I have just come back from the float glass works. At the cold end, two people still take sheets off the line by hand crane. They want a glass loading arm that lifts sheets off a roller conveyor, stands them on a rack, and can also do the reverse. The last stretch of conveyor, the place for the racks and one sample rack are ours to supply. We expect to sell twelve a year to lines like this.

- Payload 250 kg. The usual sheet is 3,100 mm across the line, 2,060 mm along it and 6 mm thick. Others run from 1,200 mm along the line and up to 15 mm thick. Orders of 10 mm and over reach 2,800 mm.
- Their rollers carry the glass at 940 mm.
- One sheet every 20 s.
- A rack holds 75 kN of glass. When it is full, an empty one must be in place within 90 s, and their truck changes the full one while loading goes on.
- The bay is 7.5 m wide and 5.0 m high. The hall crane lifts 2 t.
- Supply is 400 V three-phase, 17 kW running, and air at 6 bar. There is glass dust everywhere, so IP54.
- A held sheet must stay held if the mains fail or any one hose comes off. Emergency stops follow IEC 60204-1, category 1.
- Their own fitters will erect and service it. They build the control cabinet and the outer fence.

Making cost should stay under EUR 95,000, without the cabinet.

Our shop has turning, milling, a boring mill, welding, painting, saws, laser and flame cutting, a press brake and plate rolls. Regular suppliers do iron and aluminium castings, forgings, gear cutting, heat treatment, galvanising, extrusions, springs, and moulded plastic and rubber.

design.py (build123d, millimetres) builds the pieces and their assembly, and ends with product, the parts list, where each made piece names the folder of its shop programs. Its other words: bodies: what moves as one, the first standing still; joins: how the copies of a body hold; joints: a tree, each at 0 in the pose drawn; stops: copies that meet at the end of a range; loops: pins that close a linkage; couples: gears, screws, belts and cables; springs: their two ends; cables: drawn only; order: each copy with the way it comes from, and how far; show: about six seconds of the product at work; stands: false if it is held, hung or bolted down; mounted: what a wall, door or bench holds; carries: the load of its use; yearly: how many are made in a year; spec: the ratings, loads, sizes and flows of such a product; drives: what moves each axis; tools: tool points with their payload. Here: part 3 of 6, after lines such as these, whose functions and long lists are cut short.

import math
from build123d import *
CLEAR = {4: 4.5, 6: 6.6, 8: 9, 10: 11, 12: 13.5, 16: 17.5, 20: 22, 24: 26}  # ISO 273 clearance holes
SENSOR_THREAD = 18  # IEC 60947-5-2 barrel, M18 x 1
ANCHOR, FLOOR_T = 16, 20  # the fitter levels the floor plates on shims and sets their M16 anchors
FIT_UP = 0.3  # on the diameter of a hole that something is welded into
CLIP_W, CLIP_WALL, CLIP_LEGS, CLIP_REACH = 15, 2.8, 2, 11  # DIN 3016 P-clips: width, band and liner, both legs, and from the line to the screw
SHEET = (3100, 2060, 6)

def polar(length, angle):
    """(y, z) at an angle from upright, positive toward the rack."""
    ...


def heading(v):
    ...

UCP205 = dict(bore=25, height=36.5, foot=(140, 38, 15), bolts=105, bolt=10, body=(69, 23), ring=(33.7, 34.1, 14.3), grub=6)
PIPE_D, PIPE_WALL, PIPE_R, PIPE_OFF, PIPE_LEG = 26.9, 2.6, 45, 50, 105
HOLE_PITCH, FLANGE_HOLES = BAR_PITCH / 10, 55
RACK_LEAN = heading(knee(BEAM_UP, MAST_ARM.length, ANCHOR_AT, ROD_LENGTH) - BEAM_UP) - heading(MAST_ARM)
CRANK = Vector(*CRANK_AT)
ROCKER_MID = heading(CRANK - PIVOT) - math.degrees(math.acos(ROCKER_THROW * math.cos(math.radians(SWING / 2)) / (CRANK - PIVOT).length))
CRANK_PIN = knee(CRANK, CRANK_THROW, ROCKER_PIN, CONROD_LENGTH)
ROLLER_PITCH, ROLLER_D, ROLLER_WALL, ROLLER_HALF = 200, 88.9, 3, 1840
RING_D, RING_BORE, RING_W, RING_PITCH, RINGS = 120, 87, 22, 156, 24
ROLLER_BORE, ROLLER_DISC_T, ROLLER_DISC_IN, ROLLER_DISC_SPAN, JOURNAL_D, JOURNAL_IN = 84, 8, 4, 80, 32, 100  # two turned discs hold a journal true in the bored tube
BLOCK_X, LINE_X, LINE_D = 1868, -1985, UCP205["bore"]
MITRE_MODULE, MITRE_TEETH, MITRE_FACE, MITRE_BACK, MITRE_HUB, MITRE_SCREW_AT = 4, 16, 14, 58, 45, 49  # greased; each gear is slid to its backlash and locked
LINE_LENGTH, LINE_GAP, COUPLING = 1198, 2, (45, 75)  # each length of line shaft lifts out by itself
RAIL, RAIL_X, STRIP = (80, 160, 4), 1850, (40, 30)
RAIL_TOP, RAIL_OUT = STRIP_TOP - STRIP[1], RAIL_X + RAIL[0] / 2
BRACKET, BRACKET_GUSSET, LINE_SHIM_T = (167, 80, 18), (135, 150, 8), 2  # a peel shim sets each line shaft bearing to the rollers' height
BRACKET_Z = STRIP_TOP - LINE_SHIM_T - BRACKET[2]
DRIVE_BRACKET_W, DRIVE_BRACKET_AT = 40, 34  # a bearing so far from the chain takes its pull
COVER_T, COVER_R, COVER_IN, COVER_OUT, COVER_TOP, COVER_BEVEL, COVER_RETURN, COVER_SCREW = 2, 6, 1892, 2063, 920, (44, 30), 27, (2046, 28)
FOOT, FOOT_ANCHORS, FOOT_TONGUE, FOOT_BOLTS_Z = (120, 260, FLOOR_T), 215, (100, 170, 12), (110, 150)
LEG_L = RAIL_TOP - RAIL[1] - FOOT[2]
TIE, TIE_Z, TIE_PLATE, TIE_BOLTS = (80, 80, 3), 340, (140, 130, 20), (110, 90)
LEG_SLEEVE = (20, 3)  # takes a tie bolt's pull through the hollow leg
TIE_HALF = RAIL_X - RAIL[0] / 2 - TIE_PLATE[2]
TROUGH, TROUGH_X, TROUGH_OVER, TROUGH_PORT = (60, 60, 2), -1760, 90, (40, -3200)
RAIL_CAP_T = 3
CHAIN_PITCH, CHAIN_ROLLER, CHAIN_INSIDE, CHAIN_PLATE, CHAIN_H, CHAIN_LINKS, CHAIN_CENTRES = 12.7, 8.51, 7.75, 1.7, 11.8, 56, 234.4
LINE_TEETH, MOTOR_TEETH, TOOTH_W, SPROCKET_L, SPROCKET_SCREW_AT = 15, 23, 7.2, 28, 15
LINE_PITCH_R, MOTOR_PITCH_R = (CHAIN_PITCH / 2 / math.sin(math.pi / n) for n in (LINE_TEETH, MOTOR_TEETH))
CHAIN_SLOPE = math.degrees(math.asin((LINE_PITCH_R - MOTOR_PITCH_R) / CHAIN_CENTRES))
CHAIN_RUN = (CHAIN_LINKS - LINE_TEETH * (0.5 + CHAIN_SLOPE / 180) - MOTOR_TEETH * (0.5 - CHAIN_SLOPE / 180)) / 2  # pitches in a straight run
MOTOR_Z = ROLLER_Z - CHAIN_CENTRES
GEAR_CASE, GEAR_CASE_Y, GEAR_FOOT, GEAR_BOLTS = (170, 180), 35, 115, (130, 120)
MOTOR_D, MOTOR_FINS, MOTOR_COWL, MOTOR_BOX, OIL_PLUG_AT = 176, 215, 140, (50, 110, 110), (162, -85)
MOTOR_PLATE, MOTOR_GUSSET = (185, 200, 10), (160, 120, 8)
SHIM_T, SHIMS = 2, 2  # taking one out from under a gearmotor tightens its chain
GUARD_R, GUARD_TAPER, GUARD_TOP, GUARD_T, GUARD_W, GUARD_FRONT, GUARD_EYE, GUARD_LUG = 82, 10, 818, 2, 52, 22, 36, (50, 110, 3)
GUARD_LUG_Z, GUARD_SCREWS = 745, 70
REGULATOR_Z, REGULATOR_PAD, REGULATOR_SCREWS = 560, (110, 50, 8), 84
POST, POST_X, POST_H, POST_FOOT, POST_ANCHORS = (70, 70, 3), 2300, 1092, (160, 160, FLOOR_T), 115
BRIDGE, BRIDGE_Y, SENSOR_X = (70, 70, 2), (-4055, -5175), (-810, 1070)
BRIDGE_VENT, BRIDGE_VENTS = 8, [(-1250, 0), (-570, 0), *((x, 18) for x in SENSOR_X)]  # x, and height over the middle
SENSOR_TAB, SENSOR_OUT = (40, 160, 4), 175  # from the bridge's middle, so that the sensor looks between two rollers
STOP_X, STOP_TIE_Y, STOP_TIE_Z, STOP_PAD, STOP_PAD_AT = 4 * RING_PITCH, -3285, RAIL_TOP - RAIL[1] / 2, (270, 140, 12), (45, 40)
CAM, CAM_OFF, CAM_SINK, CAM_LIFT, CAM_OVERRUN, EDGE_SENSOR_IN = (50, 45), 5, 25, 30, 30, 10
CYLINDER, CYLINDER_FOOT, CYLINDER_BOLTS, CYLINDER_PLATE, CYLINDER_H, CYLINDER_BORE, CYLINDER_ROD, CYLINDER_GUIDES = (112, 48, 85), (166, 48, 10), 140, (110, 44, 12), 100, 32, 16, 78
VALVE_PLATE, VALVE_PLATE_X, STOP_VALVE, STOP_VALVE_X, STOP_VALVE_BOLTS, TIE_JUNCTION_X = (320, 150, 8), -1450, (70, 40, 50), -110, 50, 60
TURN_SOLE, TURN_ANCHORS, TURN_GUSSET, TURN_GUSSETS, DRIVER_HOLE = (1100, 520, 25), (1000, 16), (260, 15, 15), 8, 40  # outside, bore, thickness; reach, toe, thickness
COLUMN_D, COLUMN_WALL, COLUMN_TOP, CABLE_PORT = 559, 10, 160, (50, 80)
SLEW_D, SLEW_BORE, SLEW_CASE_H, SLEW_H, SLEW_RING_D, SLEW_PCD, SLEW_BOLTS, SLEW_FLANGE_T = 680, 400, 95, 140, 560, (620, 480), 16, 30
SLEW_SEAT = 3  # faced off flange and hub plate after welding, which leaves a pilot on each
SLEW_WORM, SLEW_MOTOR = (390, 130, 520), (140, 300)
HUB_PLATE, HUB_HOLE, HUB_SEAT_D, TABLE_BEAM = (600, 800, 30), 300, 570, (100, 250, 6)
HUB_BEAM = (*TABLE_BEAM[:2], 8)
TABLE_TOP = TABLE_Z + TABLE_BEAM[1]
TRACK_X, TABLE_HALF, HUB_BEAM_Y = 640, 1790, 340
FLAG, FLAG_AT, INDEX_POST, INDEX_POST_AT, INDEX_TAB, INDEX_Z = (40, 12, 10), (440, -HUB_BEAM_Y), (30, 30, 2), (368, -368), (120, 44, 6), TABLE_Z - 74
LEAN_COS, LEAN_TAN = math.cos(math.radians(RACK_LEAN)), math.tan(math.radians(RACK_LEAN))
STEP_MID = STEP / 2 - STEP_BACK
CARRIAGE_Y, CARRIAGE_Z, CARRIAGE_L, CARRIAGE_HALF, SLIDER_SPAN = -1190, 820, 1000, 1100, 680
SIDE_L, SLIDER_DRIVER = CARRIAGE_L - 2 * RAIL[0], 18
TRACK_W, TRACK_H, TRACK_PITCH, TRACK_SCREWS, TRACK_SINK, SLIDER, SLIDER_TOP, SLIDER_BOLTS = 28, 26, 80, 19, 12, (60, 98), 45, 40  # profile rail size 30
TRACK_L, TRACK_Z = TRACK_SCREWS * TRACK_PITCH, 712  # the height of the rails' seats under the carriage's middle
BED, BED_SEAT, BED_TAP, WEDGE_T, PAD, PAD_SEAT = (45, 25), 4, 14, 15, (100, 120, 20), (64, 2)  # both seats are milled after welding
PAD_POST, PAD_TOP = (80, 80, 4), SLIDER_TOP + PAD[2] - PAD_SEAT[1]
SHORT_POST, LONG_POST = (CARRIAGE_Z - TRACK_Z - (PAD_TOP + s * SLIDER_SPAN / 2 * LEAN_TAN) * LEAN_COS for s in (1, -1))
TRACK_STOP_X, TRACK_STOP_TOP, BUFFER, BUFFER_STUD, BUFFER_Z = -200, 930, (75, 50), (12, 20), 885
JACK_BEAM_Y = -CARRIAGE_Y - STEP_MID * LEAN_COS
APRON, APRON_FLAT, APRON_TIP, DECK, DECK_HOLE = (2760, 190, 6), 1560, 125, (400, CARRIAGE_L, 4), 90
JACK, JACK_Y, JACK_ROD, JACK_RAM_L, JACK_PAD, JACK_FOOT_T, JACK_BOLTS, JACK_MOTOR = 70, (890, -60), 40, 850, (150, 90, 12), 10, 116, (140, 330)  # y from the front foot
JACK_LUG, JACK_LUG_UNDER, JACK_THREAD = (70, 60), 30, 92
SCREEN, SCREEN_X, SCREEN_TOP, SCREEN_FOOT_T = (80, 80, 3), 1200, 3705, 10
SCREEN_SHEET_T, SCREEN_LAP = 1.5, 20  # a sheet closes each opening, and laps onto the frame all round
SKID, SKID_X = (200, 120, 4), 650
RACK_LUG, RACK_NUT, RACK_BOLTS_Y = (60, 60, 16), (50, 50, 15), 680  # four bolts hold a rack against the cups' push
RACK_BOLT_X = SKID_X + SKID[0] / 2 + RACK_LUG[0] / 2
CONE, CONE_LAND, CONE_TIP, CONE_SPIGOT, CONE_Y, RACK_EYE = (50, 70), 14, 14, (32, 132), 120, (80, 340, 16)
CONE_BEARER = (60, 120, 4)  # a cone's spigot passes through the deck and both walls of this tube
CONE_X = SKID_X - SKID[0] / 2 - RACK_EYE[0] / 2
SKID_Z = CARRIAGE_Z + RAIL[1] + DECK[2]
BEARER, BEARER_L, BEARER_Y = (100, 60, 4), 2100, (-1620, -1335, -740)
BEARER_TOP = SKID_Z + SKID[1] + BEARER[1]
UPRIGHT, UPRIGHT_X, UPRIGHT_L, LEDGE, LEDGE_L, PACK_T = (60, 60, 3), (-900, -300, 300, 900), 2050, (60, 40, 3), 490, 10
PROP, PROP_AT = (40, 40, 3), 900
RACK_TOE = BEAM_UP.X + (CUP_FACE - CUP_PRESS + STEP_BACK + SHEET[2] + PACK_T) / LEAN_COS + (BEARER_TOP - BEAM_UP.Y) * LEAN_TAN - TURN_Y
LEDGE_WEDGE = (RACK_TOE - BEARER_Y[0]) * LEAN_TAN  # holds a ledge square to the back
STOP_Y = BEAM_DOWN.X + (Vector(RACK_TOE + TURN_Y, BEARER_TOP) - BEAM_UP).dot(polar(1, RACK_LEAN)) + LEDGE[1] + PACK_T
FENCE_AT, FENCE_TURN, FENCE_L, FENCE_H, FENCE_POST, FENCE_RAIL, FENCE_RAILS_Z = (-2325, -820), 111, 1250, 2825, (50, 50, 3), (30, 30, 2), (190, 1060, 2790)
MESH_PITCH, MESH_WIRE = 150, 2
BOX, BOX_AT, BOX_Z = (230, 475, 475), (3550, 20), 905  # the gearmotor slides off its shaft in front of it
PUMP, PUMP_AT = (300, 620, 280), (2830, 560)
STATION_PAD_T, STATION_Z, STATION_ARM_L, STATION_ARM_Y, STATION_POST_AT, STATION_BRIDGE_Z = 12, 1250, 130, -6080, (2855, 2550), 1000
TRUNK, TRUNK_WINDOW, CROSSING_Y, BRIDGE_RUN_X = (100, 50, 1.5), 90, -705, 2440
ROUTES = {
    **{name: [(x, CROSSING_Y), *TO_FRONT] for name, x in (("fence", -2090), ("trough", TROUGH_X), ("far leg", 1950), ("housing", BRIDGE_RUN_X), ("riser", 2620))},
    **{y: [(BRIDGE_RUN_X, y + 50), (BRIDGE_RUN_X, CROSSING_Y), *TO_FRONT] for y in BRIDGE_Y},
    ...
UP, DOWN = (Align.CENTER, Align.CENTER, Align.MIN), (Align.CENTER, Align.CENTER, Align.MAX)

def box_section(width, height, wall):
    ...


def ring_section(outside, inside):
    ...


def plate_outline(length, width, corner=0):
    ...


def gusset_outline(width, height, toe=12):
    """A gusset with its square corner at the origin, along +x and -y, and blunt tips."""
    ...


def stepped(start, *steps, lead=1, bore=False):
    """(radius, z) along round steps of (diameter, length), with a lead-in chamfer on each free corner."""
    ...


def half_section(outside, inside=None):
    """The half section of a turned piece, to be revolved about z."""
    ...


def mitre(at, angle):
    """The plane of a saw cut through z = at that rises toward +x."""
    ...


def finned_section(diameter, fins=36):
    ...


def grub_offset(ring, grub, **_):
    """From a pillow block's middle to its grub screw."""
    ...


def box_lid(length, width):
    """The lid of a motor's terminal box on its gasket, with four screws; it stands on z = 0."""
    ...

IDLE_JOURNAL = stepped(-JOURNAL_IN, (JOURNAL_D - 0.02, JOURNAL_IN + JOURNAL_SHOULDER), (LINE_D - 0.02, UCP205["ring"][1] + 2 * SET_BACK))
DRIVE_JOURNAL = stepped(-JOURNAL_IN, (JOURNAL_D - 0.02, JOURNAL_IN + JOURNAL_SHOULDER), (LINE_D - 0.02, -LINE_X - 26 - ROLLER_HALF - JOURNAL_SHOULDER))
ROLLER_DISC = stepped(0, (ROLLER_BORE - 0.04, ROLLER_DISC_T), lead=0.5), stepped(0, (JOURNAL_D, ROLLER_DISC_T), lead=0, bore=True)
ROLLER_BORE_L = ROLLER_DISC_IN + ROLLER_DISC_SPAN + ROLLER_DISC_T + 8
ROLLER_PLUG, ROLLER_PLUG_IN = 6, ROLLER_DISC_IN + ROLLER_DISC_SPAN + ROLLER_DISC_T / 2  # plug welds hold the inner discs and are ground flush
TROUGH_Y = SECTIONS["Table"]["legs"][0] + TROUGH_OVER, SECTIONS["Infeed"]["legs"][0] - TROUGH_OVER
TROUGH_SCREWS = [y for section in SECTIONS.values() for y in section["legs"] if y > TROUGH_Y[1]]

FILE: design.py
def make_line_coupling():
    """Two half shells and the eight screws that draw them shut."""
    diameter, length = COUPLING
    screws = [Pos(s * 17, 0, (k - 1.5) * length / 4) * Rot(90, 0, 0) for s in (-1, 1) for k in range(4)]
    with BuildPart() as coupling:
        extrude(ring_section(diameter, LINE_D), amount=length / 2, both=True)
        Box(diameter, 1.6, length, mode=Mode.SUBTRACT)
        with Locations(*screws):
            with Locations((0, 0, 9)):
                Cylinder(5.5, diameter, align=UP, mode=Mode.SUBTRACT)
                Cylinder(5, 6, align=UP)
            Cylinder(3, 18)
    return coupling.part


def make_line_shim():
    with BuildPart() as shim:
        extrude(plate_outline(*UCP205["foot"][:2], 5), amount=LINE_SHIM_T)
        with GridLocations(UCP205["bolts"], 1, 2, 1):
            Hole(CLEAR[UCP205["bolt"]] / 2)
    return shim.part


def make_leg():
    with BuildPart() as leg:
        extrude(box_section(*RAIL), amount=LEG_L)
        with Locations(Pos(0, 0, TIE_Z - FOOT[2]) * Rot(0, 90, 0)), GridLocations(*TIE_BOLTS[::-1], 2, 2):
            Hole((LEG_SLEEVE[0] + FIT_UP) / 2)
        with Locations(*[Pos(RAIL[0] / 2, 0, z - FOOT[2]) * Rot(0, 90, 0) for z in FOOT_BOLTS_Z]):
            Hole(CLEAR[12] / 2, depth=RAIL[2])
    return leg.part


def make_leg_sleeve():
    with BuildPart() as sleeve:
        extrude(ring_section(LEG_SLEEVE[0], LEG_SLEEVE[0] - 2 * LEG_SLEEVE[1]), amount=RAIL[0])
    return sleeve.part


def make_foot_plate():
    with BuildPart() as foot:
        extrude(plate_outline(*FOOT[:2], 10), amount=FOOT[2])
        with GridLocations(1, FOOT_ANCHORS, 1, 2):
            Hole(CLEAR[ANCHOR] / 2)
    return foot.part


def make_foot_tongue():
    with BuildPart() as tongue:
        extrude(Pos(0, FOOT_TONGUE[1] / 2) * plate_outline(*FOOT_TONGUE[:2]), amount=FOOT_TONGUE[2])
        with Locations(*[(0, z - FOOT[2]) for z in FOOT_BOLTS_Z]):
            Hole(12 / 2)
    return tongue.part


def make_tie():
    with BuildPart() as tie:
        extrude(box_section(*TIE), amount=2 * TIE_HALF)
    return tie.part


def make_tie_plate():
    with BuildPart() as plate:
        extrude(plate_outline(*TIE_PLATE[:2], 8), amount=TIE_PLATE[2])
        with GridLocations(*TIE_BOLTS, 2, 2):
            Hole(12 / 2)
    return plate.part


def make_bracket(width=BRACKET[1], holds_cover=True):
    """Its root, at the strip, is the origin; it stands out along +x."""
    root = BLOCK_X + STRIP[0] / 2
    with BuildPart() as bracket:
        extrude(Pos(BRACKET[0] / 2, 0) * plate_outline(BRACKET[0], width), amount=BRACKET[2])
        with Locations((-LINE_X - root, 0)), GridLocations(UCP205["bolts"], 1, 2, 1):
            Hole(UCP205["bolt"] / 2)
        if holds_cover:
            with Locations((COVER_SCREW[0] - root, 0)), GridLocations(1, 2 * COVER_SCREW[1], 1, 2):
                Hole(6 / 2)
    return bracket.part


def make_drive_bracket():
    return make_bracket(DRIVE_BRACKET_W, holds_cover=False)


def make_bracket_gusset():
    with BuildPart() as gusset:
        extrude(gusset_outline(*BRACKET_GUSSET[:2]), amount=BRACKET_GUSSET[2])
    return gusset.part


def make_motor_plate():
    with BuildPart() as plate:
        extrude(Pos(-RAIL_OUT - LINE_X - MOTOR_PLATE[0] / 2, (MOTOR_PLATE[1] - GEAR_CASE[1]) / 2) * plate_outline(*MOTOR_PLATE[:2]), amount=MOTOR_PLATE[2])
        with GridLocations(*GEAR_BOLTS, 2, 2):
            Hole(CLEAR[10] / 2)
    return plate.part


def make_motor_shim():
    with BuildPart() as shim:
        extrude(plate_outline(GEAR_CASE[0] - 6, GEAR_CASE[1], 5), amount=SHIM_T)
        with GridLocations(*GEAR_BOLTS, 2, 2):
            Hole(CLEAR[10] / 2)
    return shim.part


def make_motor_gusset():
    with BuildPart() as gusset:
        extrude(gusset_outline(*MOTOR_GUSSET[:2]), amount=MOTOR_GUSSET[2])
    return gusset.part


def make_roller_tube():
    with BuildPart() as tube:
        extrude(ring_section(ROLLER_D, ROLLER_D - 2 * ROLLER_WALL), amount=2 * ROLLER_HALF)
        with Locations((0, 0, 0), (0, 0, 2 * ROLLER_HALF)):
            Hole(ROLLER_BORE / 2, depth=ROLLER_BORE_L)
        with Locations(*[Pos(0, 0, z) * Rot(90, 0, 0) for z in (ROLLER_PLUG_IN, 2 * ROLLER_HALF - ROLLER_PLUG_IN)]):
            Hole(ROLLER_PLUG / 2)
    return tube.part


def make_roller_disc():
    with BuildPart() as disc:
        revolve(half_section(*ROLLER_DISC), Axis.Z)
    return disc.part


def make_idle_journal():
    with BuildPart() as journal:
        revolve(half_section(IDLE_JOURNAL), Axis.Z)
    return journal.part


def make_drive_journal():
    with BuildPart() as journal:
        revolve(half_section(DRIVE_JOURNAL), Axis.Z)
    return journal.part


def make_roller_ring():
    """Its bore is 2% under the tube, which stretches it."""
    with BuildPart() as ring:
        revolve(half_section(stepped(-RING_W / 2, (RING_D, RING_W), lead=3), [(RING_BORE / 2, -RING_W / 2), (RING_BORE / 2, RING_W / 2)]), Axis.Z)
    return ring.part


def mitre_tooth(part):
    """A tooth's section at that part of the way from the apex to the heel."""
    heel, m = MITRE_MODULE * MITRE_TEETH / 2, MITRE_MODULE * part
    flank = [(0.96, -1.5), (0.9, -0.5), (0.73, 0), (0.33, 0.93)]  # half thickness and height, in modules
    with BuildSketch(Plane((heel * part, 0, heel * part), x_dir=(0, -1, 0), z_dir=(1, 0, 1))) as tooth:
        Polygon(*[(u * m, v * m) for u, v in flank], *[(-u * m, v * m) for u, v in flank[::-1]], align=None)
    return tooth.sketch


def make_mitre_gear():
    """The apex of the pitch cone is the origin, the hub points along +z."""
    heel, root = MITRE_MODULE * MITRE_TEETH / 2, 1.25 * MITRE_MODULE / math.sqrt(2)
    toe = 1 - MITRE_FACE / (heel * math.sqrt(2))
    with BuildPart(mode=Mode.PRIVATE) as tooth:
        loft([mitre_tooth(1).face(), mitre_tooth(toe).face()])
    with BuildPart() as gear:
        front = toe * (heel + root)
        revolve(half_section([(toe * (heel - root), front), (heel - root, heel + root), (MITRE_HUB / 2, 2 * heel - MITRE_HUB / 2), (MITRE_HUB / 2, MITRE_BACK)],
                             [(LINE_D / 2 + 0.01, front), (LINE_D / 2 + 0.01, MITRE_BACK)]), Axis.Z)
        with PolarLocations(0, MITRE_TEETH):
            add(tooth.part)
        with Locations(Pos(0, 0, MITRE_SCREW_AT) * Rot(0, 90, 0)):
            Cylinder(8 / 2, MITRE_HUB, align=UP, mode=Mode.SUBTRACT)
    return gear.part


def sprocket_outline(teeth):
    """ISO 606 teeth; a gap points along +x."""
    pitch_r, seat = CHAIN_PITCH / 2 / math.sin(math.pi / teeth), 0.51 * CHAIN_ROLLER
    with BuildSketch() as outline:
        Circle(pitch_r + 0.2 * CHAIN_PITCH)
        with PolarLocations(pitch_r, teeth):
            Circle(seat, mode=Mode.SUBTRACT)
            Polygon((-0.5 * seat, -0.866 * seat), (seat, -1.7 * seat), (seat, 1.7 * seat), (-0.5 * seat, 0.866 * seat), align=None, mode=Mode.SUBTRACT)
    return outline.sketch


def make_sprocket(teeth):
    with BuildPart() as sprocket:
        extrude(sprocket_outline(teeth), amount=TOOTH_W / 2, both=True)
        Cylinder(MITRE_HUB / 2, SPROCKET_L - TOOTH_W / 2, align=UP)
        Hole(LINE_D / 2 + 0.01)
        Box(15.8, 8.04, 3 * SPROCKET_L, align=(Align.MIN, Align.CENTER, Align.CENTER), mode=Mode.SUBTRACT)  # DIN 6885 keyway
        with Locations(Pos(0, 0, SPROCKET_SCREW_AT) * Rot(-90, 0, 0)):
            Cylinder(6 / 2, MITRE_HUB, align=UP, mode=Mode.SUBTRACT)
    return sprocket.part


def chain_pins():
    """The chain's pins: the line shaft is the origin, the motor lies along +x."""
    wrap, motor, pins = MOTOR_TEETH * (0.5 - CHAIN_SLOPE / 180), Vector(CHAIN_CENTRES, 0), []
    for k in range(CHAIN_LINKS):
        if k < CHAIN_RUN:
            pins.append(polar(LINE_PITCH_R, CHAIN_SLOPE) + polar(k * CHAIN_PITCH, 90 + CHAIN_SLOPE))
        elif k < CHAIN_RUN + wrap:
            pins.append(motor + polar(MOTOR_PITCH_R, CHAIN_SLOPE + (k - CHAIN_RUN) * 360 / MOTOR_TEETH))
        elif k < 2 * CHAIN_RUN + wrap:
            pins.append(motor + polar(MOTOR_PITCH_R, 180 - CHAIN_SLOPE) + polar((k - CHAIN_RUN - wrap) * CHAIN_PITCH, 270 - CHAIN_SLOPE))
        else:
            pins.append(polar(LINE_PITCH_R, CHAIN_SLOPE + (k - CHAIN_LINKS) * 360 / LINE_TEETH))
    return pins


def make_chain():
    pins = chain_pins()
    links = [Location((a + b) / 2, -heading(b - a) + 90) for a, b in zip(pins, pins[1:] + pins[:1])]
    with BuildPart() as chain:
        for level, some in enumerate((links[::2], links[1::2])):  # inner and outer plates
            with BuildSketch(*[Plane.XY.offset(s * (CHAIN_INSIDE / 2 + (level + 0.5) * CHAIN_PLATE) - CHAIN_PLATE / 2) for s in (-1, 1)]):
                with Locations(*some):
                    SlotCenterToCenter(CHAIN_PITCH, CHAIN_H - 0.4 * level)
            extrude(amount=CHAIN_PLATE)
        with Locations(*pins):
            Cylinder(CHAIN_ROLLER / 2, CHAIN_INSIDE)
    return chain.part


def make_conveyor_gearmotor():
    """The output shaft leaves the origin along -y, the motor runs along +y."""
    width, length = GEAR_CASE
    with BuildPart() as unit:
        with BuildSketch(Plane.XZ):
            Circle(width / 2)
            Rectangle(width - 6, GEAR_FOOT, align=(Align.CENTER, Align.MAX))
        extrude(amount=-length)
        with Locations(*[(0, length / 2, z) for z in (-75, -50, -25, 0)]):
            Box(width + 6, length * 0.6, 7)  # ribs
        extrude(Plane.XZ.offset(-length) * finned_section(MOTOR_D), amount=-MOTOR_FINS)
        with Locations(Pos(0, length, 0) * Rot(-90, 0, 0)):
            Cylinder(MOTOR_D / 2 + 1, 22, align=UP)  # end shield
            with Locations((0, 0, MOTOR_FINS)):
                Cylinder(MOTOR_D / 2 + 2, MOTOR_COWL, align=UP)
        fillet(unit.edges().group_by(Axis.Y)[-1], 22)
        with Locations((-MOTOR_D / 2, length + MOTOR_FINS, -20)):
            Box(1.4 * MOTOR_BOX[0], *MOTOR_BOX[1:])  # terminal box
            add(Pos(-0.7 * MOTOR_BOX[0], 0, 0) * Rot(0, -90, 0) * box_lid(*MOTOR_BOX[1:]))
        with BuildSketch(Plane.YZ):
            with Locations(OIL_PLUG_AT):
                RegularPolygon(7, 6, major_radius=False)
        extrude(amount=-width / 2 - 3)  # oil plug
        with Locations(Pos(0, length + MOTOR_FINS - 50, MOTOR_D / 2 + 10) * Rot(0, 90, 0)):
            Torus(20, 6)  # lifting eye
        with Locations(Rot(-90, 0, 0)):
            Cylinder(LINE_D / 2 + 0.05, 110, align=UP, mode=Mode.SUBTRACT)
            with Locations((0, 0, 60)):
                Cylinder(55.5, 30.2, mode=Mode.SUBTRACT)
        with Locations((0, length / 2, -GEAR_FOOT)), GridLocations(*GEAR_BOLTS, 2, 2):
            Hole(10 / 2, depth=20)
    return unit.part


def make_conveyor_output():
    """The output shaft with its key and last wheel, along z; the sprocket's middle is z = 0."""
    with BuildPart() as shaft:
        with Locations((0, 0, -12)):
            Cylinder(LINE_D / 2, 12 + GEAR_CASE_Y + 109, align=UP)
        with Locations((0, 0, GEAR_CASE_Y + 60)):
            Cylinder(55, 30)
        with Locations((0, 0, 10)):
            Box(15.5, 8, 32, align=(Align.MIN, Align.CENTER, Align.CENTER))
    return shaft.part


# The chain guard, in (x, z) about the motor's axis
GUARD_RISE, GUARD_EAR = GUARD_TOP - MOTOR_Z, -RAIL_OUT - LINE_X
GUARD_TOUCH = polar(GUARD_R, GUARD_TAPER - 90)
GUARD_PEAK = GUARD_TOUCH + polar((GUARD_RISE - GUARD_TOUCH.Y) / math.cos(math.radians(GUARD_TAPER)), GUARD_TAPER)
GUARD_STRAIGHT, GUARD_TAIL, GUARD_TAIL_LEAN = 160, 48, 20
GUARD_LEAVE = polar(GUARD_R, GUARD_TAIL_LEAN + 90)
GUARD_TIP = GUARD_LEAVE + polar(GUARD_TAIL, GUARD_TAIL_LEAN)
GUARD_BACK_FROM, GUARD_BACK_T = 20, 6


def make_guard_face():
    with BuildPart() as face:
        with BuildSketch():
            with BuildLine():
                Polyline(GUARD_LEAVE, GUARD_TIP, (GUARD_TIP.X, GUARD_RISE), GUARD_PEAK, GUARD_TOUCH)
                ThreePointArc(GUARD_TOUCH, (0, -GUARD_R), GUARD_LEAVE)
            make_face()
        extrude(amount=GUARD_T)
        Hole(GUARD_EYE / 2)
    return face.part


def make_guard_back():
    """Stays on the rail, closes the guard above the gear case, and is the drive bracket's gusset."""
    low, high = (GUARD_PEAK + (GUARD_T + 1, 0) + polar((z - GUARD_RISE) / math.cos(math.radians(GUARD_TAPER)), GUARD_TAPER) for z in (GUARD_BACK_FROM, BRACKET_Z - COVER_T - MOTOR_Z))
    with BuildPart() as back:
        with BuildSketch():
            Polygon(low, (GUARD_EAR, low.Y), (GUARD_EAR, high.Y), high, align=None)
        extrude(amount=GUARD_BACK_T)
    return back.part

def make_guard_band():
    middle = GUARD_R - GUARD_T / 2
    touch, leave = polar(middle, GUARD_TAPER - 90), polar(middle, GUARD_TAIL_LEAN + 90)
    with BuildPart() as band:
        with BuildSketch():
            with BuildLine():
                Line(touch + polar(GUARD_STRAIGHT, GUARD_TAPER), touch)
                ThreePointArc(touch, (0, -middle), leave)
                Line(leave, leave + polar(GUARD_TAIL, GUARD_TAIL_LEAN))
            trace(line_width=GUARD_T)
        extrude(amount=GUARD_W, dir=(0, 0, 1))
    return band.part


def make_guard_lug():
    with BuildPart() as lug:
        extrude(Pos(GUARD_LUG[0] / 2, 0) * plate_outline(*GUARD_LUG[:2], 2), amount=GUARD_LUG[2])
        with Locations((GUARD_LUG[0] * 0.6, 0)), GridLocations(1, GUARD_SCREWS, 1, 2):
            Hole(CLEAR[6] / 2)
    return lug.part


def make_cable_trough():
    with BuildPart() as trough:
        extrude(box_section(*TROUGH), amount=TROUGH_Y[0] - TROUGH_Y[1])
        with Locations(*[Pos(0, 0, TROUGH_Y[0] - y) * Rot(90, 0, 0) for y in TROUGH_SCREWS]):
            Hole(CLEAR[6] / 2)
            Cylinder(20 / 2, TROUGH[1], align=DOWN, mode=Mode.SUBTRACT)  # for the driver
        with Locations(Pos(0, TROUGH[1] / 2, TROUGH_Y[0] - TROUGH_PORT[1]) * Rot(90, 0, 0)):
            Hole(TROUGH_PORT[0] / 2, depth=TROUGH[2])
    return trough.part


def make_regulator_pad():
    with BuildPart() as pad:
        extrude(plate_outline(*REGULATOR_PAD[:2], 5), amount=REGULATOR_PAD[2])
        with GridLocations(REGULATOR_SCREWS, 1, 2, 1):
            Hole(6 / 2)
    return pad.part


def make_air_regulator():
    """Its bracket seats on z = 0, and y is up."""
    with BuildPart() as unit:
        extrude(plate_outline(REGULATOR_PAD[0], 30, 5), amount=4)
        Box(50, 50, 54, align=UP)
        with Locations(Pos(0, 0, 29) * Rot(90, 0, 0)):
            Cylinder(21, 110, align=UP)  # bowl
            Cylinder(16, 75, align=DOWN)  # knob
        with Locations((0, 0, 54)):
            Cylinder(20, 18, align=UP)  # gauge
        with GridLocations(REGULATOR_SCREWS, 1, 2, 1):
            Hole(CLEAR[6] / 2)
    return unit.part


def make_bridge_post():
    with BuildPart() as post:
        extrude(box_section(*POST), amount=POST_H - POST_FOOT[2])
    return post.part


def make_post_foot():
    with BuildPart() as foot:
        extrude(plate_outline(*POST_FOOT[:2], 10), amount=POST_FOOT[2])
        Hole(20 / 2)  # vent
        with GridLocations(POST_ANCHORS, POST_ANCHORS, 2, 2):
            Hole(CLEAR[ANCHOR] / 2)
    return foot.part


def make_bridge():
    with BuildPart() as bridge:
        extrude(box_section(*BRIDGE), amount=2 * POST_X + POST[0])
        with Locations(*[Pos(-BRIDGE[0] / 2, z, POST_X + POST[0] / 2 + x) * Rot(0, 90, 0) for x, z in BRIDGE_VENTS]):
            Hole(BRIDGE_VENT / 2, depth=BRIDGE[2])
    return bridge.part


def make_sensor_tab():
    with BuildPart() as tab:
        extrude(Pos(0, SENSOR_OUT - (BRIDGE[0] + SENSOR_TAB[1]) / 2) * plate_outline(*SENSOR_TAB[:2]), amount=SENSOR_TAB[2])
        Hole(SENSOR_THREAD / 2)
    return tab.part


# A stop's pad, about the middle of its tie: the cylinder stands behind the stop's face, the edge sensor before it and one ring aside
CYLINDER_AT, EDGE_SENSOR_AT = (0, STOP_Y - CAM[0] / 2 - STOP_TIE_Y), (RING_PITCH, STOP_Y + EDGE_SENSOR_IN - STOP_TIE_Y)
VALVE_ROW = VALVE_PLATE[1] - TIE[0] / 2 - 30  # from the tie's middle
PISTON_Z, PISTON_T = 20, 10


def make_stop_pad():
    with BuildPart() as pad:
        extrude(Pos(*STOP_PAD_AT) * plate_outline(*STOP_PAD[:2], 8), amount=STOP_PAD[2])
        with Locations(CYLINDER_AT), GridLocations(CYLINDER_BOLTS, 1, 2, 1):
            Hole(10 / 2)
        with Locations(EDGE_SENSOR_AT):
            Hole(SENSOR_THREAD / 2)
    return pad.part


def make_stop_cylinder():
    with BuildPart() as body:
        extrude(plate_outline(*CYLINDER_FOOT[:2], 5), amount=CYLINDER_FOOT[2])
        extrude(plate_outline(*CYLINDER[:2], 4), amount=CYLINDER[2])
        with GridLocations(CYLINDER_BOLTS, 1, 2, 1):
            Hole(CLEAR[10] / 2)
        with Locations((0, 0, PISTON_Z)):
            Cylinder(CYLINDER_BORE / 2 + 0.05, PISTON_T + CAM_LIFT, align=UP, mode=Mode.SUBTRACT)
        with Locations((0, 0, PISTON_Z)), GridLocations(CYLINDER_GUIDES / 2, 1, 3, 1):
            Cylinder(CYLINDER_ROD / 2 + 0.03, CYLINDER[2], align=UP, mode=Mode.SUBTRACT)
    return body.part


def make_stop_slide():
    """The cylinder's piston, rod, guide rods and end plate."""
    with BuildPart() as slide:
        extrude(Pos(0, 0, CYLINDER_H) * plate_outline(*CYLINDER_PLATE[:2], 4), amount=-CYLINDER_PLATE[2])
        with Locations((0, 0, PISTON_Z)):
            Cylinder(CYLINDER_BORE / 2, PISTON_T, align=UP)
        with Locations((0, 0, PISTON_Z + 1)), GridLocations(CYLINDER_GUIDES / 2, 1, 3, 1):
            Cylinder(CYLINDER_ROD / 2, CYLINDER_H - PISTON_Z - 1, align=UP)
        with Locations((0, 0, CYLINDER_H)):
            Hole(8 / 2, depth=15)
    return slide.part


def make_stop_cam():
    with BuildPart() as cam:
        revolve(half_section(stepped(0, CAM, lead=2)), Axis.Z)
        with Locations((-CAM_OFF, 0, CAM[1])):
            CounterBoreHole(CLEAR[8] / 2, 15 / 2, CAM_SINK)
    return cam.part


def make_valve_plate():
    """Lies under the stops' tie, whose middle is y = 0."""
    with BuildPart() as plate:
        extrude(Pos(0, (VALVE_PLATE[1] - TIE[0]) / 2) * plate_outline(*VALVE_PLATE[:2], 8), amount=VALVE_PLATE[2])
        with Locations((TIE_JUNCTION_X, VALVE_ROW)), GridLocations(2 * HOLE_PITCH, 1, 2, 1):
            Hole(CLEAR[10] / 2)
        with Locations((STOP_VALVE_X, VALVE_ROW)), GridLocations(STOP_VALVE_BOLTS, 1, 2, 1):
            Hole(CLEAR[6] / 2)
    return plate.part


def make_stop_valve():
    """It seats on z = 0, where it is tapped for two bolts; the coil stands on top."""
    with BuildPart() as valve:
        extrude(plate_outline(*STOP_VALVE[:2], 3), amount=STOP_VALVE[2] / 2)
        extrude(plate_outline(30, 30, 3), amount=STOP_VALVE[2])
        with GridLocations(STOP_VALVE_BOLTS, 1, 2, 1):
            Hole(6 / 2, depth=12)
    return valve.part


def make_glass_sheet():
    with BuildPart() as sheet:
        Box(*SHEET, align=UP)
    return sheet.part


# ---------------------------------------------------------------- turntable
CROSS_HALF = TRACK_X - TABLE_BEAM[0] / 2
SCREEN_FOOT_Z = TABLE_TOP + JACK_PAD[2]
SCREEN_Z = SCREEN_FOOT_Z + SCREEN_FOOT_T + SCREEN[1]
SCREEN_H = SCREEN_TOP - SCREEN[1] - SCREEN_Z
INDEX_WAY = Vector(FLAG_AT) - Vector(INDEX_POST_AT)
# Frames that fall with the tracks: on the rails' seats under the carriage's middle, and on the jack's axis over its front foot
TRACK = Pos(0, CARRIAGE_Y, TRACK_Z) * Rot(-RACK_LEAN, 0, 0)
JACK_AXIS = Pos(0, -JACK_BEAM_Y, TABLE_TOP + LONG_POST) * Rot(-RACK_LEAN, 0, 0) * Pos(0, 0, JACK_PAD[2] + JACK / 2)
JACK_LUG_AT = (JACK_AXIS.inverse() * Pos(0, CARRIAGE_Y - (CARRIAGE_L - RAIL[0]) / 2, CARRIAGE_Z)).position


def make_turntable_sole():
    with BuildPart() as sole:
        extrude(ring_section(*TURN_SOLE[:2]), amount=TURN_SOLE[2])
        with PolarLocations(TURN_ANCHORS[0] / 2, TURN_ANCHORS[1], 180 / TURN_ANCHORS[1]):
            Hole(CLEAR[ANCHOR] / 2)
        with PolarLocations(SLEW_PCD[0] / 2, SLEW_BOLTS, 180 / SLEW_BOLTS):
            Hole(DRIVER_HOLE / 2)
    return sole.part


def make_column_gusset():
    """Stands on the sole along +x from the column, and reaches under the flange."""
    (reach, toe, thickness), height = TURN_GUSSET, COLUMN_TOP - TURN_SOLE[2]
    with BuildPart() as gusset:
        with BuildSketch():
            Polygon((0, 0), (reach, 0), (reach, toe), ((SLEW_D - COLUMN_D) / 2, height), (0, height), align=None)
        extrude(amount=thickness)
    return gusset.part


def make_index_post():
    with BuildPart() as post:
        extrude(box_section(*INDEX_POST), amount=INDEX_Z - TURN_SOLE[2])
    return post.part


def make_index_tab():
    """Lies on its post at the origin, and reaches along +x."""
    with BuildPart() as tab:
        extrude(Pos(INDEX_WAY.length / 2, 0) * plate_outline(*INDEX_TAB[:2], 4), amount=INDEX_TAB[2])
        with Locations((INDEX_WAY.length, 0)):
            Hole(SENSOR_THREAD / 2)
    return tab.part


def make_index_flag():
    with BuildPart() as flag:
        extrude(plate_outline(*FLAG[:2]), amount=FLAG[2])
    return flag.part


def make_column():
    with BuildPart() as column:
        extrude(ring_section(COLUMN_D, COLUMN_D - 2 * COLUMN_WALL), amount=COLUMN_TOP - TURN_SOLE[2])
        with Locations(Pos(0, 0, CABLE_PORT[1] - TURN_SOLE[2]) * Rot(0, 90, 0)):
            Cylinder(CABLE_PORT[0] / 2, COLUMN_D, align=UP, mode=Mode.SUBTRACT)
    return column.part


def make_column_flange():
    with BuildPart() as flange:
        extrude(ring_section(SLEW_D, COLUMN_D - 50), amount=SLEW_FLANGE_T)
        extrude(Pos(0, 0, SLEW_FLANGE_T) * ring_section(SLEW_D, SLEW_RING_D), amount=-SLEW_SEAT, mode=Mode.SUBTRACT)
        with PolarLocations(SLEW_PCD[0] / 2, SLEW_BOLTS, 180 / SLEW_BOLTS):
            Hole(CLEAR[16] / 2)
    return flange.part


def make_slewing_drive():
    """Case with the outer race, worm housing and brake motor."""
    offset, worm, length = SLEW_WORM
    with BuildPart() as case:
        Cylinder(SLEW_D / 2, SLEW_CASE_H, align=UP)
        with Locations(Pos(offset, 0, worm / 2) * Rot(90, 0, 0)):
            Cylinder(worm / 2 - 2, length)
        extrude(Plane((offset, length / 2, worm / 2), z_dir=(0, 1, 0)) * finned_section(SLEW_MOTOR[0], 24), amount=SLEW_MOTOR[1])
        with Locations((offset + SLEW_MOTOR[0] / 2, length / 2 + 100, worm / 2)):
            Box(70, 90, 80)  # terminal box
        Hole(SLEW_RING_D / 2 + 0.05)
        with Locations((0, 0, SLEW_CASE_H - 30)):
            Cylinder(SLEW_RING_D / 2 + 15.05, 30.1, mode=Mode.SUBTRACT)
        with PolarLocations(SLEW_PCD[0] / 2, SLEW_BOLTS, 180 / SLEW_BOLTS):
            Hole(16 / 2, depth=30)
    return case.part


def make_slewing_ring():
    with BuildPart() as ring:
        extrude(Pos(0, 0, 10) * ring_section(SLEW_RING_D, SLEW_BORE), amount=SLEW_H - 10)
        extrude(Pos(0, 0, SLEW_CASE_H - 45) * ring_section(SLEW_RING_D + 30, SLEW_BORE), amount=30)  # balls and worm wheel
        with Locations((0, 0, SLEW_H)), PolarLocations(SLEW_PCD[1] / 2, SLEW_BOLTS, 180 / SLEW_BOLTS):
            Hole(16 / 2, depth=30)
    return ring.part


def make_hub_plate():
    with BuildPart() as plate:
        extrude(plate_outline(*HUB_PLATE[:2], 20), amount=HUB_PLATE[2])
        Hole(HUB_HOLE / 2)
        extrude(ring_section(HUB_SEAT_D, SLEW_BORE - 0.1), amount=SLEW_SEAT, mode=Mode.SUBTRACT)
        with PolarLocations(SLEW_PCD[1] / 2, SLEW_BOLTS, 180 / SLEW_BOLTS):
            Hole(CLEAR[16] / 2)
    return plate.part


def make_table_beam():
    with BuildPart() as beam:
        extrude(box_section(*TABLE_BEAM), amount=2 * TABLE_HALF)
    return beam.part


def make_hub_beam():
    with BuildPart() as beam:
        extrude(box_section(*HUB_BEAM), amount=2 * CROSS_HALF)
    return beam.part


def make_cross_beam():
    with BuildPart() as beam:
        extrude(box_section(*RAIL), amount=2 * CROSS_HALF)
    return beam.part


def make_table_cap():
    with BuildPart() as cap:
        extrude(plate_outline(*TABLE_BEAM[:2], 2 * TABLE_BEAM[2]), amount=RAIL_CAP_T)
        Hole(6 / 2)  # vent
    return cap.part


def make_bed_wedge():
    """In (y, z) on the turntable, between a table beam and the bed. Its tail runs past the beam's highest moment, up to the screen's pad."""
    front, back = ((TRACK * Pos(0, STEP_MID + s * TRACK_L / 2, BED_SEAT - BED[1])).position for s in (-1, 1))
    tail = -JACK_PAD[0] / 2
    with BuildPart() as wedge:
        with BuildSketch():
            Polygon((front.Y, TABLE_TOP), (tail, TABLE_TOP), (tail, SCREEN_FOOT_Z), (back.Y, back.Z), (front.Y, front.Z), align=None)
        extrude(amount=WEDGE_T)
    return wedge.part


def make_track_bed():
    """The seat faces +y; the rail is pushed against the shoulder on its -x side."""
    seat = BED[1] / 2 - BED_SEAT
    with BuildPart() as bed:
        extrude(plate_outline(*BED), amount=TRACK_L)
        with Locations((-TRACK_W / 2, seat)):
            Box(*BED, TRACK_L, align=Align.MIN, mode=Mode.SUBTRACT)
        with Locations(Pos(0, seat, TRACK_L / 2) * Rot(90, 0, 0)), GridLocations(1, TRACK_PITCH, 1, TRACK_SCREWS):
            Hole(8 / 2, depth=BED_TAP + 2)
    return bed.part


def make_track_stop():
    with BuildPart() as stop:
        extrude(box_section(*PAD_POST), amount=TRACK_STOP_TOP - TABLE_TOP)
        with Locations(Pos(0, 0, BUFFER_Z - TABLE_TOP) * Rot(90, 0, 0)):
            Hole(CLEAR[12] / 2)
    return stop.part


def make_buffer_stud():
    """The plate seats on z = 0, and the stud points to -z."""
    with BuildPart() as stud:
        revolve(half_section(stepped(-BUFFER_STUD[1], BUFFER_STUD, (BUFFER[0], 3), lead=0.6)), Axis.Z)
    return stud.part


def make_track_buffer():
    with BuildPart() as buffer:
        revolve(half_section(stepped(3, (BUFFER[0], BUFFER[1] - 3), lead=2)), Axis.Z)
    return buffer.part


def make_mitred_post(section, height):
    """Stands on its square end; the top rises toward +x by the rack's lean."""
    with BuildPart() as post:
        extrude(box_section(*section), amount=height + section[0])
        split(bisect_by=mitre(height, RACK_LEAN), keep=Keep.BOTTOM)
    return post.part


def make_short_post():
    return make_mitred_post(PAD_POST, SHORT_POST)


def make_long_post():
    return make_mitred_post(PAD_POST, LONG_POST)


def track_section(play=0):
    """A profile rail's section in (x, z), with its ball tracks."""
    half = [(TRACK_W / 2, 0), (TRACK_W / 2, 8), (10.25, 12), (10.25, 16), (TRACK_W / 2, 20), (TRACK_W / 2, TRACK_H + play)]
    with BuildSketch(Plane.XZ) as section:
        Polygon(*[(x + play, z) for x, z in half], *[(-x - play, z) for x, z in half[::-1]], align=None)
    return section.sketch


def make_track():
    with BuildPart() as rail:
        extrude(track_section(), amount=TRACK_L / 2, both=True)
        with Locations((0, 0, TRACK_H)), GridLocations(1, TRACK_PITCH, 1, TRACK_SCREWS):
            CounterBoreHole(CLEAR[8] / 2, 7, TRACK_SINK)
    return rail.part


def make_slider():
    with BuildPart() as block:
        with Locations((0, 0, SLIDER_TOP)):
            Box(*SLIDER, SLIDER_TOP - 6, align=DOWN)
            with GridLocations(SLIDER_BOLTS, SLIDER_BOLTS, 2, 2):
                Hole(8 / 2, depth=14)
        extrude(track_section(0.03), amount=SLIDER[1], both=True, mode=Mode.SUBTRACT)
    return block.part


def make_jack_pad():
    with BuildPart() as pad:
        extrude(plate_outline(*JACK_PAD[:2]), amount=JACK_PAD[2])
        with GridLocations(JACK_BOLTS, 1, 2, 1):
            Hole(10 / 2)
    return pad.part


def make_step_jack():
    """A screw jack with its worm gear and motor, about its own axis."""
    head = JACK_Y[0] - 60
    with BuildPart() as jack:
        extrude(Plane.XZ.offset(-JACK_Y[0]) * plate_outline(JACK, JACK, 8), amount=JACK_Y[0] - JACK_Y[1])
        with Locations((0, head, JACK / 2)):
            Box(130, 120, 170, align=DOWN)
        extrude(Plane((65, head, -65), z_dir=(1, 0, 0)) * finned_section(JACK_MOTOR[0], 24), amount=JACK_MOTOR[1])
        with Locations(*[(0, y, -JACK / 2) for y in (0, SLIDER_SPAN)]):
            Box(*JACK_PAD[:2], JACK_FOOT_T, align=UP)
            with GridLocations(JACK_BOLTS, 1, 2, 1):
                Hole(CLEAR[10] / 2)
        with Locations(Pos(0, JACK_Y[1], 0) * Rot(-90, 0, 0)):
            Cylinder(JACK_ROD / 2 + 0.05, JACK_Y[0] - JACK_Y[1] - 10, align=UP, mode=Mode.SUBTRACT)
    return jack.part


def make_jack_ram():
    """Its shoulder is the origin; the threaded tip points to -y."""
    with BuildPart() as ram:
        with Locations(Rot(-90, 0, 0)):
            Cylinder(JACK_ROD / 2, JACK_RAM_L, align=UP)
            Cylinder(20 / 2, JACK_THREAD, align=DOWN)
    return ram.part


def make_screen_rail():
    with BuildPart() as rail:
        extrude(box_section(*SCREEN), amount=2 * SCREEN_X + SCREEN[0])
    return rail.part


def make_screen_foot():
    with BuildPart() as foot:
        extrude(plate_outline(*JACK_PAD[:2], 5), amount=SCREEN_FOOT_T)
        with GridLocations(JACK_BOLTS, 1, 2, 1):
            Hole(CLEAR[10] / 2)
    return foot.part


def make_screen_sheet():
    with BuildPart() as sheet:
        extrude(plate_outline(SCREEN_X - SCREEN[0] + 2 * SCREEN_LAP, SCREEN_H + 2 * SCREEN_LAP, 10), amount=SCREEN_SHEET_T)
    return sheet.part


def make_screen_post():
    with BuildPart() as post:
        extrude(box_section(*SCREEN), amount=SCREEN_H)
    return post.part


# ---------------------------------------------------------------- carriage and rack
UPRIGHT_FOOT = Vector(RACK_TOE + UPRIGHT[0] / 2 / LEAN_COS, BEARER_TOP)
CONE_PROFILE = [*stepped(-CONE_SPIGOT[1], (CONE_SPIGOT[0] - FIT_UP, CONE_SPIGOT[1]), (CONE[0], CONE_LAND), lead=0), (CONE_TIP / 2, CONE[1])]
SIDE_MOUTH = Pos(0, CARRIAGE_Y + SIDE_L / 2, CARRIAGE_Z + RAIL[1] / 2) * Rot(90, 0, 0)  # on the carriage's rear beam, with z toward the front one
PROP_FOOT = Vector(BEARER_Y[2], BEARER_TOP)
PROP_WAY = UPRIGHT_FOOT + polar(PROP_AT, RACK_LEAN) + polar(UPRIGHT[0] / 2, RACK_LEAN + 90) - PROP_FOOT
PROP_LEAN = heading(PROP_WAY)


def make_carriage_beam():
    with BuildPart() as beam:
        extrude(box_section(*RAIL), amount=2 * CARRIAGE_HALF)
    return beam.part


def make_carriage_side():
    with BuildPart() as beam:
        extrude(box_section(*RAIL), amount=SIDE_L)
        with Locations(SIDE_MOUTH.inverse() * TRACK), GridLocations(1, SLIDER_SPAN, 1, 2), GridLocations(SLIDER_BOLTS, SLIDER_BOLTS, 2, 2):
            Hole(SLIDER_DRIVER / 2)
    return beam.part


def make_cone_bearer():
    with BuildPart() as bearer:
        extrude(box_section(*CONE_BEARER), amount=SIDE_L)
        with Locations(Pos(0, 0, SIDE_L / 2 - CONE_Y) * Rot(90, 0, 0)):
            Hole(CONE_SPIGOT[0] / 2)
    return bearer.part


def make_slider_pad():
    with BuildPart() as pad:
        extrude(plate_outline(*PAD[:2]), amount=PAD[2])
        Box(PAD_SEAT[0], PAD[1], PAD_SEAT[1], align=UP, mode=Mode.SUBTRACT)
        with GridLocations(SLIDER_BOLTS, SLIDER_BOLTS, 2, 2):
            Hole(CLEAR[8] / 2)
    return pad.part


def make_apron():
    length, height, thickness = APRON
    half = [(length / 2, -height), (length / 2, APRON_TIP - height), (APRON_FLAT / 2, 0)]
    with BuildPart() as apron:
        with BuildSketch():
            Polygon(*half, *[(-x, y) for x, y in half[::-1]], align=None)
        extrude(amount=thickness)
    return apron.part


def make_deck_plate():
    with BuildPart() as deck:
        extrude(plate_outline(*DECK[:2], 5), amount=DECK[2])
        with Locations((0, (SKID_Z - TRACK_Z) * LEAN_TAN)), GridLocations(1, SLIDER_SPAN, 1, 2):
            Hole(DECK_HOLE / 2)  # in line with the sliders' screws
        with Locations((CONE_X - TRACK_X, CONE_Y)):
            Hole(CONE_SPIGOT[0] / 2)
        with Locations((RACK_BOLT_X - TRACK_X, 0)), GridLocations(1, RACK_BOLTS_Y, 1, 2):
            Hole(CLEAR[12] / 2)
    return deck.part


def make_tapped_plate():
    with BuildPart() as plate:
        extrude(plate_outline(*RACK_NUT[:2], 5), amount=RACK_NUT[2])
        Hole(12 / 2)
    return plate.part


def make_rack_lug():
    with BuildPart() as lug:
        extrude(plate_outline(*RACK_LUG[:2]), amount=RACK_LUG[2])
        Hole(CLEAR[12] / 2)
    return lug.part


def make_rack_cone():
    with BuildPart() as cone:
        revolve(half_section(CONE_PROFILE), Axis.Z)
    return cone.part


def make_rack_eye():
    with BuildPart() as plate:
        extrude(plate_outline(*RACK_EYE[:2]), amount=RACK_EYE[2])
        with Locations((0, CONE_Y)):
            Hole(CONE[0] / 2 + 0.5)
    return plate.part


def make_jack_lug():
    """The ram passes through the origin along x; the top is mitred to lie under the level beam."""
    with BuildPart() as lug:
        extrude(Pos(0, 0, -JACK_LUG_UNDER) * plate_outline(*JACK_LUG), amount=JACK_LUG_UNDER + JACK_LUG_AT.Z + JACK_LUG[0])
        split(bisect_by=mitre(JACK_LUG_AT.Z, RACK_LEAN), keep=Keep.BOTTOM)
        with Locations(Rot(0, 90, 0)):
            Hole(CLEAR[20] / 2)
    return lug.part


def make_skid():
    with BuildPart() as skid:
        extrude(box_section(*SKID), amount=BEARER_Y[2] - BEARER_Y[0] + BEARER[0])
    return skid.part


def make_bearer():
    with BuildPart() as bearer:
        extrude(box_section(*BEARER), amount=BEARER_L)
    return bearer.part


def make_ledge():
    with BuildPart() as ledge:
        extrude(box_section(*LEDGE), amount=LEDGE_L)
    return ledge.part


def make_ledge_wedge():
    return make_mitred_post(UPRIGHT, LEDGE_WEDGE)


def make_upright():
    with BuildPart() as upright:
        extrude(Pos(0, 0, -UPRIGHT[0]) * box_section(*UPRIGHT), amount=UPRIGHT[0] + UPRIGHT_L)
        split(bisect_by=mitre(0, RACK_LEAN))
    return upright.part


def make_rack_top():
    with BuildPart() as rail:
        extrude(box_section(*UPRIGHT), amount=BEARER_L)
    return rail.part


def make_rack_prop():
    with BuildPart() as prop:
        extrude(Pos(0, 0, -PROP[0]) * box_section(*PROP), amount=PROP_WAY.length + 3 * PROP[0])
        split(bisect_by=mitre(0, PROP_LEAN))
        split(bisect_by=mitre(PROP_WAY.length, PROP_LEAN - RACK_LEAN + 90), keep=Keep.BOTTOM)
    return prop.part


def make_ledge_pad():
    with BuildPart() as pad:
        extrude(plate_outline(LEDGE[0] - 12, LEDGE_L - 10), amount=PACK_T)
    return pad.part


def make_back_pad():
    with BuildPart() as pad:
        extrude(plate_outline(UPRIGHT[0] - 12, UPRIGHT_L - 100), amount=PACK_T)
    return pad.part


# ---------------------------------------------------------------- fence, terminal box and pump
MESH_W, MESH_H = FENCE_L - FENCE_POST[0] - 4, FENCE_RAILS_Z[-1] - FENCE_RAILS_Z[0] + 20
GLAND, GLAND_PITCH, GLAND_ROWS = (28, 22), 50, (4, 3)
GLAND_Y, CABINET_GLANDS_Z = 160, 120  # the middles of the machine's two fields below, and of the control cabinet's field on the far side
BOX_LOCK, BOX_LOCK_Y = (28, 14), -160
STOP_BOX, STOP_SCREWS = (68, 68, 53), (40, 54)  # IEC 60947-5-5 station


def make_fence_post():
    with BuildPart() as post:
        extrude(box_section(*FENCE_POST), amount=FENCE_H - POST_FOOT[2])
    return post.part


def make_fence_rail():
    with BuildPart() as rail:
        extrude(box_section(*FENCE_RAIL), amount=FENCE_L - FENCE_POST[0])
    return rail.part


def make_fence_mesh():
    count = math.ceil((MESH_W + MESH_H) / MESH_PITCH)
    with BuildPart() as mesh:
        with BuildSketch():
            with GridLocations(MESH_PITCH, 1, count, 1):
                for turn in (-45, 45):
                    Rectangle(2 * MESH_H, MESH_WIRE, rotation=turn)
            Rectangle(MESH_W - 2 * MESH_WIRE, MESH_H - 2 * MESH_WIRE, mode=Mode.INTERSECT)
            add(plate_outline(MESH_W, MESH_H) - plate_outline(MESH_W - 6 * MESH_WIRE, MESH_H - 6 * MESH_WIRE))
        extrude(amount=MESH_WIRE)
    return mesh.part


def make_box_post():
    with BuildPart() as post:
        extrude(box_section(*POST), amount=BOX_Z - 2 * POST_FOOT[2])
    return post.part


def make_terminal_box():
    """Stands on z = 0 with its door toward -x, its back panel toward +x and its glands below."""
    with BuildPart() as box:
        Box(*BOX, align=UP)
        fillet(box.edges().filter_by(Axis.X), 6)
        with Locations((0, 0, BOX[2] / 2)):
            Box(BOX[0] - 20, BOX[1] - 4, BOX[2] - 60, mode=Mode.SUBTRACT)
            with GridLocations(BOX[0], 1, 2, 1):
                Box(12, BOX[1] - 16, BOX[2] - 16)  # door and back panel
            with Locations(Pos(-BOX[0] / 2, BOX_LOCK_Y, 0) * Rot(0, -90, 0)):
                Cylinder(BOX_LOCK[0] / 2, BOX_LOCK[1], align=UP)  # quarter-turn lock
        with Locations((0, -GLAND_Y), (0, GLAND_Y), Pos(0, BOX[1] / 2, CABINET_GLANDS_Z) * Rot(90, 0, 0)), GridLocations(GLAND_PITCH, GLAND_PITCH, *GLAND_ROWS):
            Cylinder(GLAND[0] / 2, GLAND[1], align=DOWN)
        with GridLocations(POST_ANCHORS, POST_ANCHORS, 2, 2):
            Hole(16 / 2, depth=24)
        with Locations(Pos(BOX[0] / 2 + 6, 0, BOX[2] * 0.7) * Rot(0, 90, 0)), GridLocations(*STOP_SCREWS[::-1], 2, 2):
            Hole(4 / 2, depth=14)
    return box.part


def make_stop_station():
    with BuildPart() as station:
        extrude(plate_outline(*STOP_BOX[:2], 5), amount=STOP_BOX[2])
        with Locations((0, 0, STOP_BOX[2])), GridLocations(*STOP_SCREWS[::-1], 2, 2):
            CounterBoreHole(CLEAR[4] / 2, 4.5, STOP_BOX[2] - 6)
    return station.part


def make_stop_button():
    with BuildPart() as button:
        revolve(half_section([(14.75, 0), (14.75, 11), (10, 11), (10, 20), (20, 20), (20, 33), (14, 39)]), Axis.Z)
    return button.part


def make_station_pad():
    with BuildPart() as pad:
        extrude(plate_outline(*POST[:2], 2 * POST[2]), amount=STATION_PAD_T)
        with GridLocations(*STOP_SCREWS[::-1], 2, 2):
            Hole(4 / 2)
    return pad.part


def make_station_arm():
    with BuildPart() as arm:
        extrude(box_section(*POST), amount=STATION_ARM_L)
    return arm.part


def trunk_plan(width):
    """The ground that all the routes cover, at that width."""
    with BuildSketch() as plan:
        for route in ROUTES.values():
            for (x0, y0), (x1, y1) in zip(route, route[1:]):
                with Locations(((x0 + x1) / 2, (y0 + y1) / 2)):
                    Rectangle(abs(x1 - x0) + width, abs(y1 - y0) + width)
    return plan.sketch


def make_floor_trunking(box_side):
    """The runs before or behind the terminal box. The joints of lengths and lids are left out"""
    width, height, wall = TRUNK
    with BuildPart() as trunking:
        extrude(trunk_plan(width).faces().sort_by(Axis.Y)[box_side], amount=height)
        extrude(Pos(0, 0, wall) * trunk_plan(width - 2 * wall), amount=height - 2 * wall, mode=Mode.SUBTRACT)
        with Locations(*{(*end, height) for route in ROUTES.values() for end in (route[0], route[-1])}):
            Box(TRUNK_WINDOW, TRUNK_WINDOW, 4 * wall, mode=Mode.SUBTRACT)
    return trunking.part


def make_vacuum_pump():
    """A rotary vane pump with its motor and two non-return outlets toward -y."""
    width, length, height = PUMP
    with BuildPart() as pump:
        Box(width, length, FLOOR_T, align=UP)
        with Locations((0, -length / 2 + 150, 10)):
            Box(width - 80, 280, height - 10, align=UP)
        fillet(pump.edges().group_by(Axis.Z)[-1], 25)
        extrude(Plane((0, -length / 2 + 290, 130), z_dir=(0, 1, 0)) * finned_section(180), amount=320)
        with Locations((0, 100, 200)):
            Box(90, 100, 60, align=UP)  # terminal box
        with Locations(*[Pos(x, -length / 2 + 10, 110) * Rot(90, 0, 0) for x in (-40, 40)]):
            Cylinder(PIPE_D / 2, 50, align=UP)
        with GridLocations(width - 40, length - 60, 2, 2):
            Hole(CLEAR[ANCHOR] / 2)
    return pump.part


# ---------------------------------------------------------------- layout
X, Y, Z = Vector(1, 0, 0), Vector(0, 1, 0), Vector(0, 0, 1)
OVER, ROUND = Rot(180, 0, 0), Rot(0, 0, 180)
PLACES, BODIES = {}, {"frame": []}
JOINS, JOINTS, STOPS, COUPLES, SPRINGS, DRIVES, MOUNTED = [], [], [], [], [], [], []


def xyz(v):
    return [round(c, 4) for c in Vector(v)]


def listed(things):
    return things if isinstance(things, list) else [things]


def lift(z):
    return Pos(0, 0, z)


def across(x, at=(0, 0), angle=0):
    """A frame that lies in (y, z), turned by an angle toward the rack; its z runs across the conveyor."""
    return Pos(x, *list(at)[:2]) * Rot(-angle, 0, 0) * Location(Plane.YZ)


def along(x, y, z):
    """A frame that lies in (x, z); its z runs away from the rack."""
    return Pos(x, y, z) * Rot(90, 0, 0)


def facing(at, way):
    """A frame on an upright face: its z runs out of the face, its x down."""
    return Location(Plane(at, x_dir=-Z, z_dir=way))


def leaning(x, at, angle):
    """The frame of a tube with a mitred foot that leans by an angle toward the rack."""
    return Pos(x, *list(at)[:2]) * Rot(-angle, 0, 0) * Rot(0, 0, 90)


def grid(frame, *pattern):
    return [frame * spot for spot in GridLocations(*pattern)]


def circle(frame, diameter, count, start=0):
    return [frame * spot for spot in PolarLocations(diameter / 2, count, start)]


def point(frame, *at):
    return (frame * Pos(*at)).position


def turned(frame, way):
    return point(frame, way) - frame.position


def joint(name, on, at, axis, kind="hinge", moves=None, **more):
    JOINTS.append({"name": name, "type": kind, "on": on, "moves": moves or name, "at": xyz(at), "axis": xyz(axis), **more})


def drive(name, by, rated, peak, speed, brake):
    DRIVES.append({"joint": name, "by": by, "rated": rated, "peak": peak, "speed": speed, "brake": brake})


class Bench:
    """Pieces that are put together in order, in a frame of their own.

    A move leads a piece from its place outward: a length along its own z, a vector, or a list of vectors.
    """

    def __init__(self, name, frame=Location(), body="frame"):
        self.name, self.frame, self.body, self.steps = name, frame, body, []

    def copy(self, name, place, body=None):
        PLACES.setdefault(name, []).append(self.frame * place)
        BODIES.setdefault(body or self.body, []).append(f"{name}-{len(PLACES[name])}")
        return BODIES[body or self.body][-1]

    def step(self, copies, move, place=Location()):
        if isinstance(move, str):
            how = {"in_place": move}
        elif isinstance(move, list):
            how = {"path": [xyz(turned(self.frame, leg)) for leg in move]}
        else:
            way = turned(self.frame, move if isinstance(move, Vector) else turned(place, move * Z))
            how = {"from": xyz(way.normalized()), "travel": round(way.length, 1)}
        self.steps.append({"put": copies, **(how if self.steps else {})})

    def put(self, name, places, move=100, body=None, **joins):
        copies = [self.copy(name, place, body) for place in listed(places)]
        self.step(copies, move, listed(places)[0])
        JOINS.extend([copy, other, kind] for kind, others in joins.items() for other in listed(others) for copy in copies)
        return copies if isinstance(places, list) else copies[0]

    def unit(self, parts, place, move=100):
        """A bought unit, as {piece: body}; a pair (body, place) sets a part elsewhere."""
        copies = [self.copy(name, *(body[::-1] if isinstance(body, tuple) else (place, body))) for name, body in parts.items()]
        self.step(copies, move, place)
        return copies

    def bolt(self, d, length, places, kind="Bolt"):
        return self.put(f"{kind} M{d}x{length}", places, length + 5)

    def floor(self, name, place, move=100):
        """A plate that the fitter anchors to the floor."""
        MOUNTED.append(self.put(name, place, move))
        return MOUNTED[-1]

    def take(self, other, move):
        self.steps.append({"group": other.name, "steps": other.steps})
        self.step([f"@{other.name}"], move)

    def inserts(self, name, tube, mouth, length=None):
        """A plug or edge bush in a tube's mouth, and in its far end if the length is given."""
        for end in (mouth, mouth * lift(length) * OVER) if length else (mouth,):
            self.put(name, end, -25, press=tube)

    def clip(self, d, seat):
        self.put(f"P-clip {d}", seat, 40)
        self.bolt(6, 10, seat * lift(CLIP_LEGS))

    def pillow_block(self, size, place, body, move, on="frame"):
        """Slides it on its shaft, which belongs to body, and tightens the grub screw."""
        name = f"UCP{200 + size['bore'] // 5}"
        self.unit({f"Pillow block {name}": on, f"Insert ring {name}": body}, place, move)
        grub = size["grub"]
        self.put(f"Set screw M{grub}x{grub}", place * Pos(0, -grub_offset(**size), size["height"] + size["bore"] / 2 + grub), 2 * grub, body)
        return grid(place * lift(size["foot"][2]), size["bolts"], 1, 2, 1)


def weld(copy, *others):
    JOINS.extend([copy, other, "weld"] for other in others)


site = Bench("site")
CRANK_ANGLE = heading(CRANK_PIN - CRANK)
CRANK_DOWN, CRANK_UP = (CRANK_ANGLE - ROCKER_MID + s * 90 for s in (1, -1))
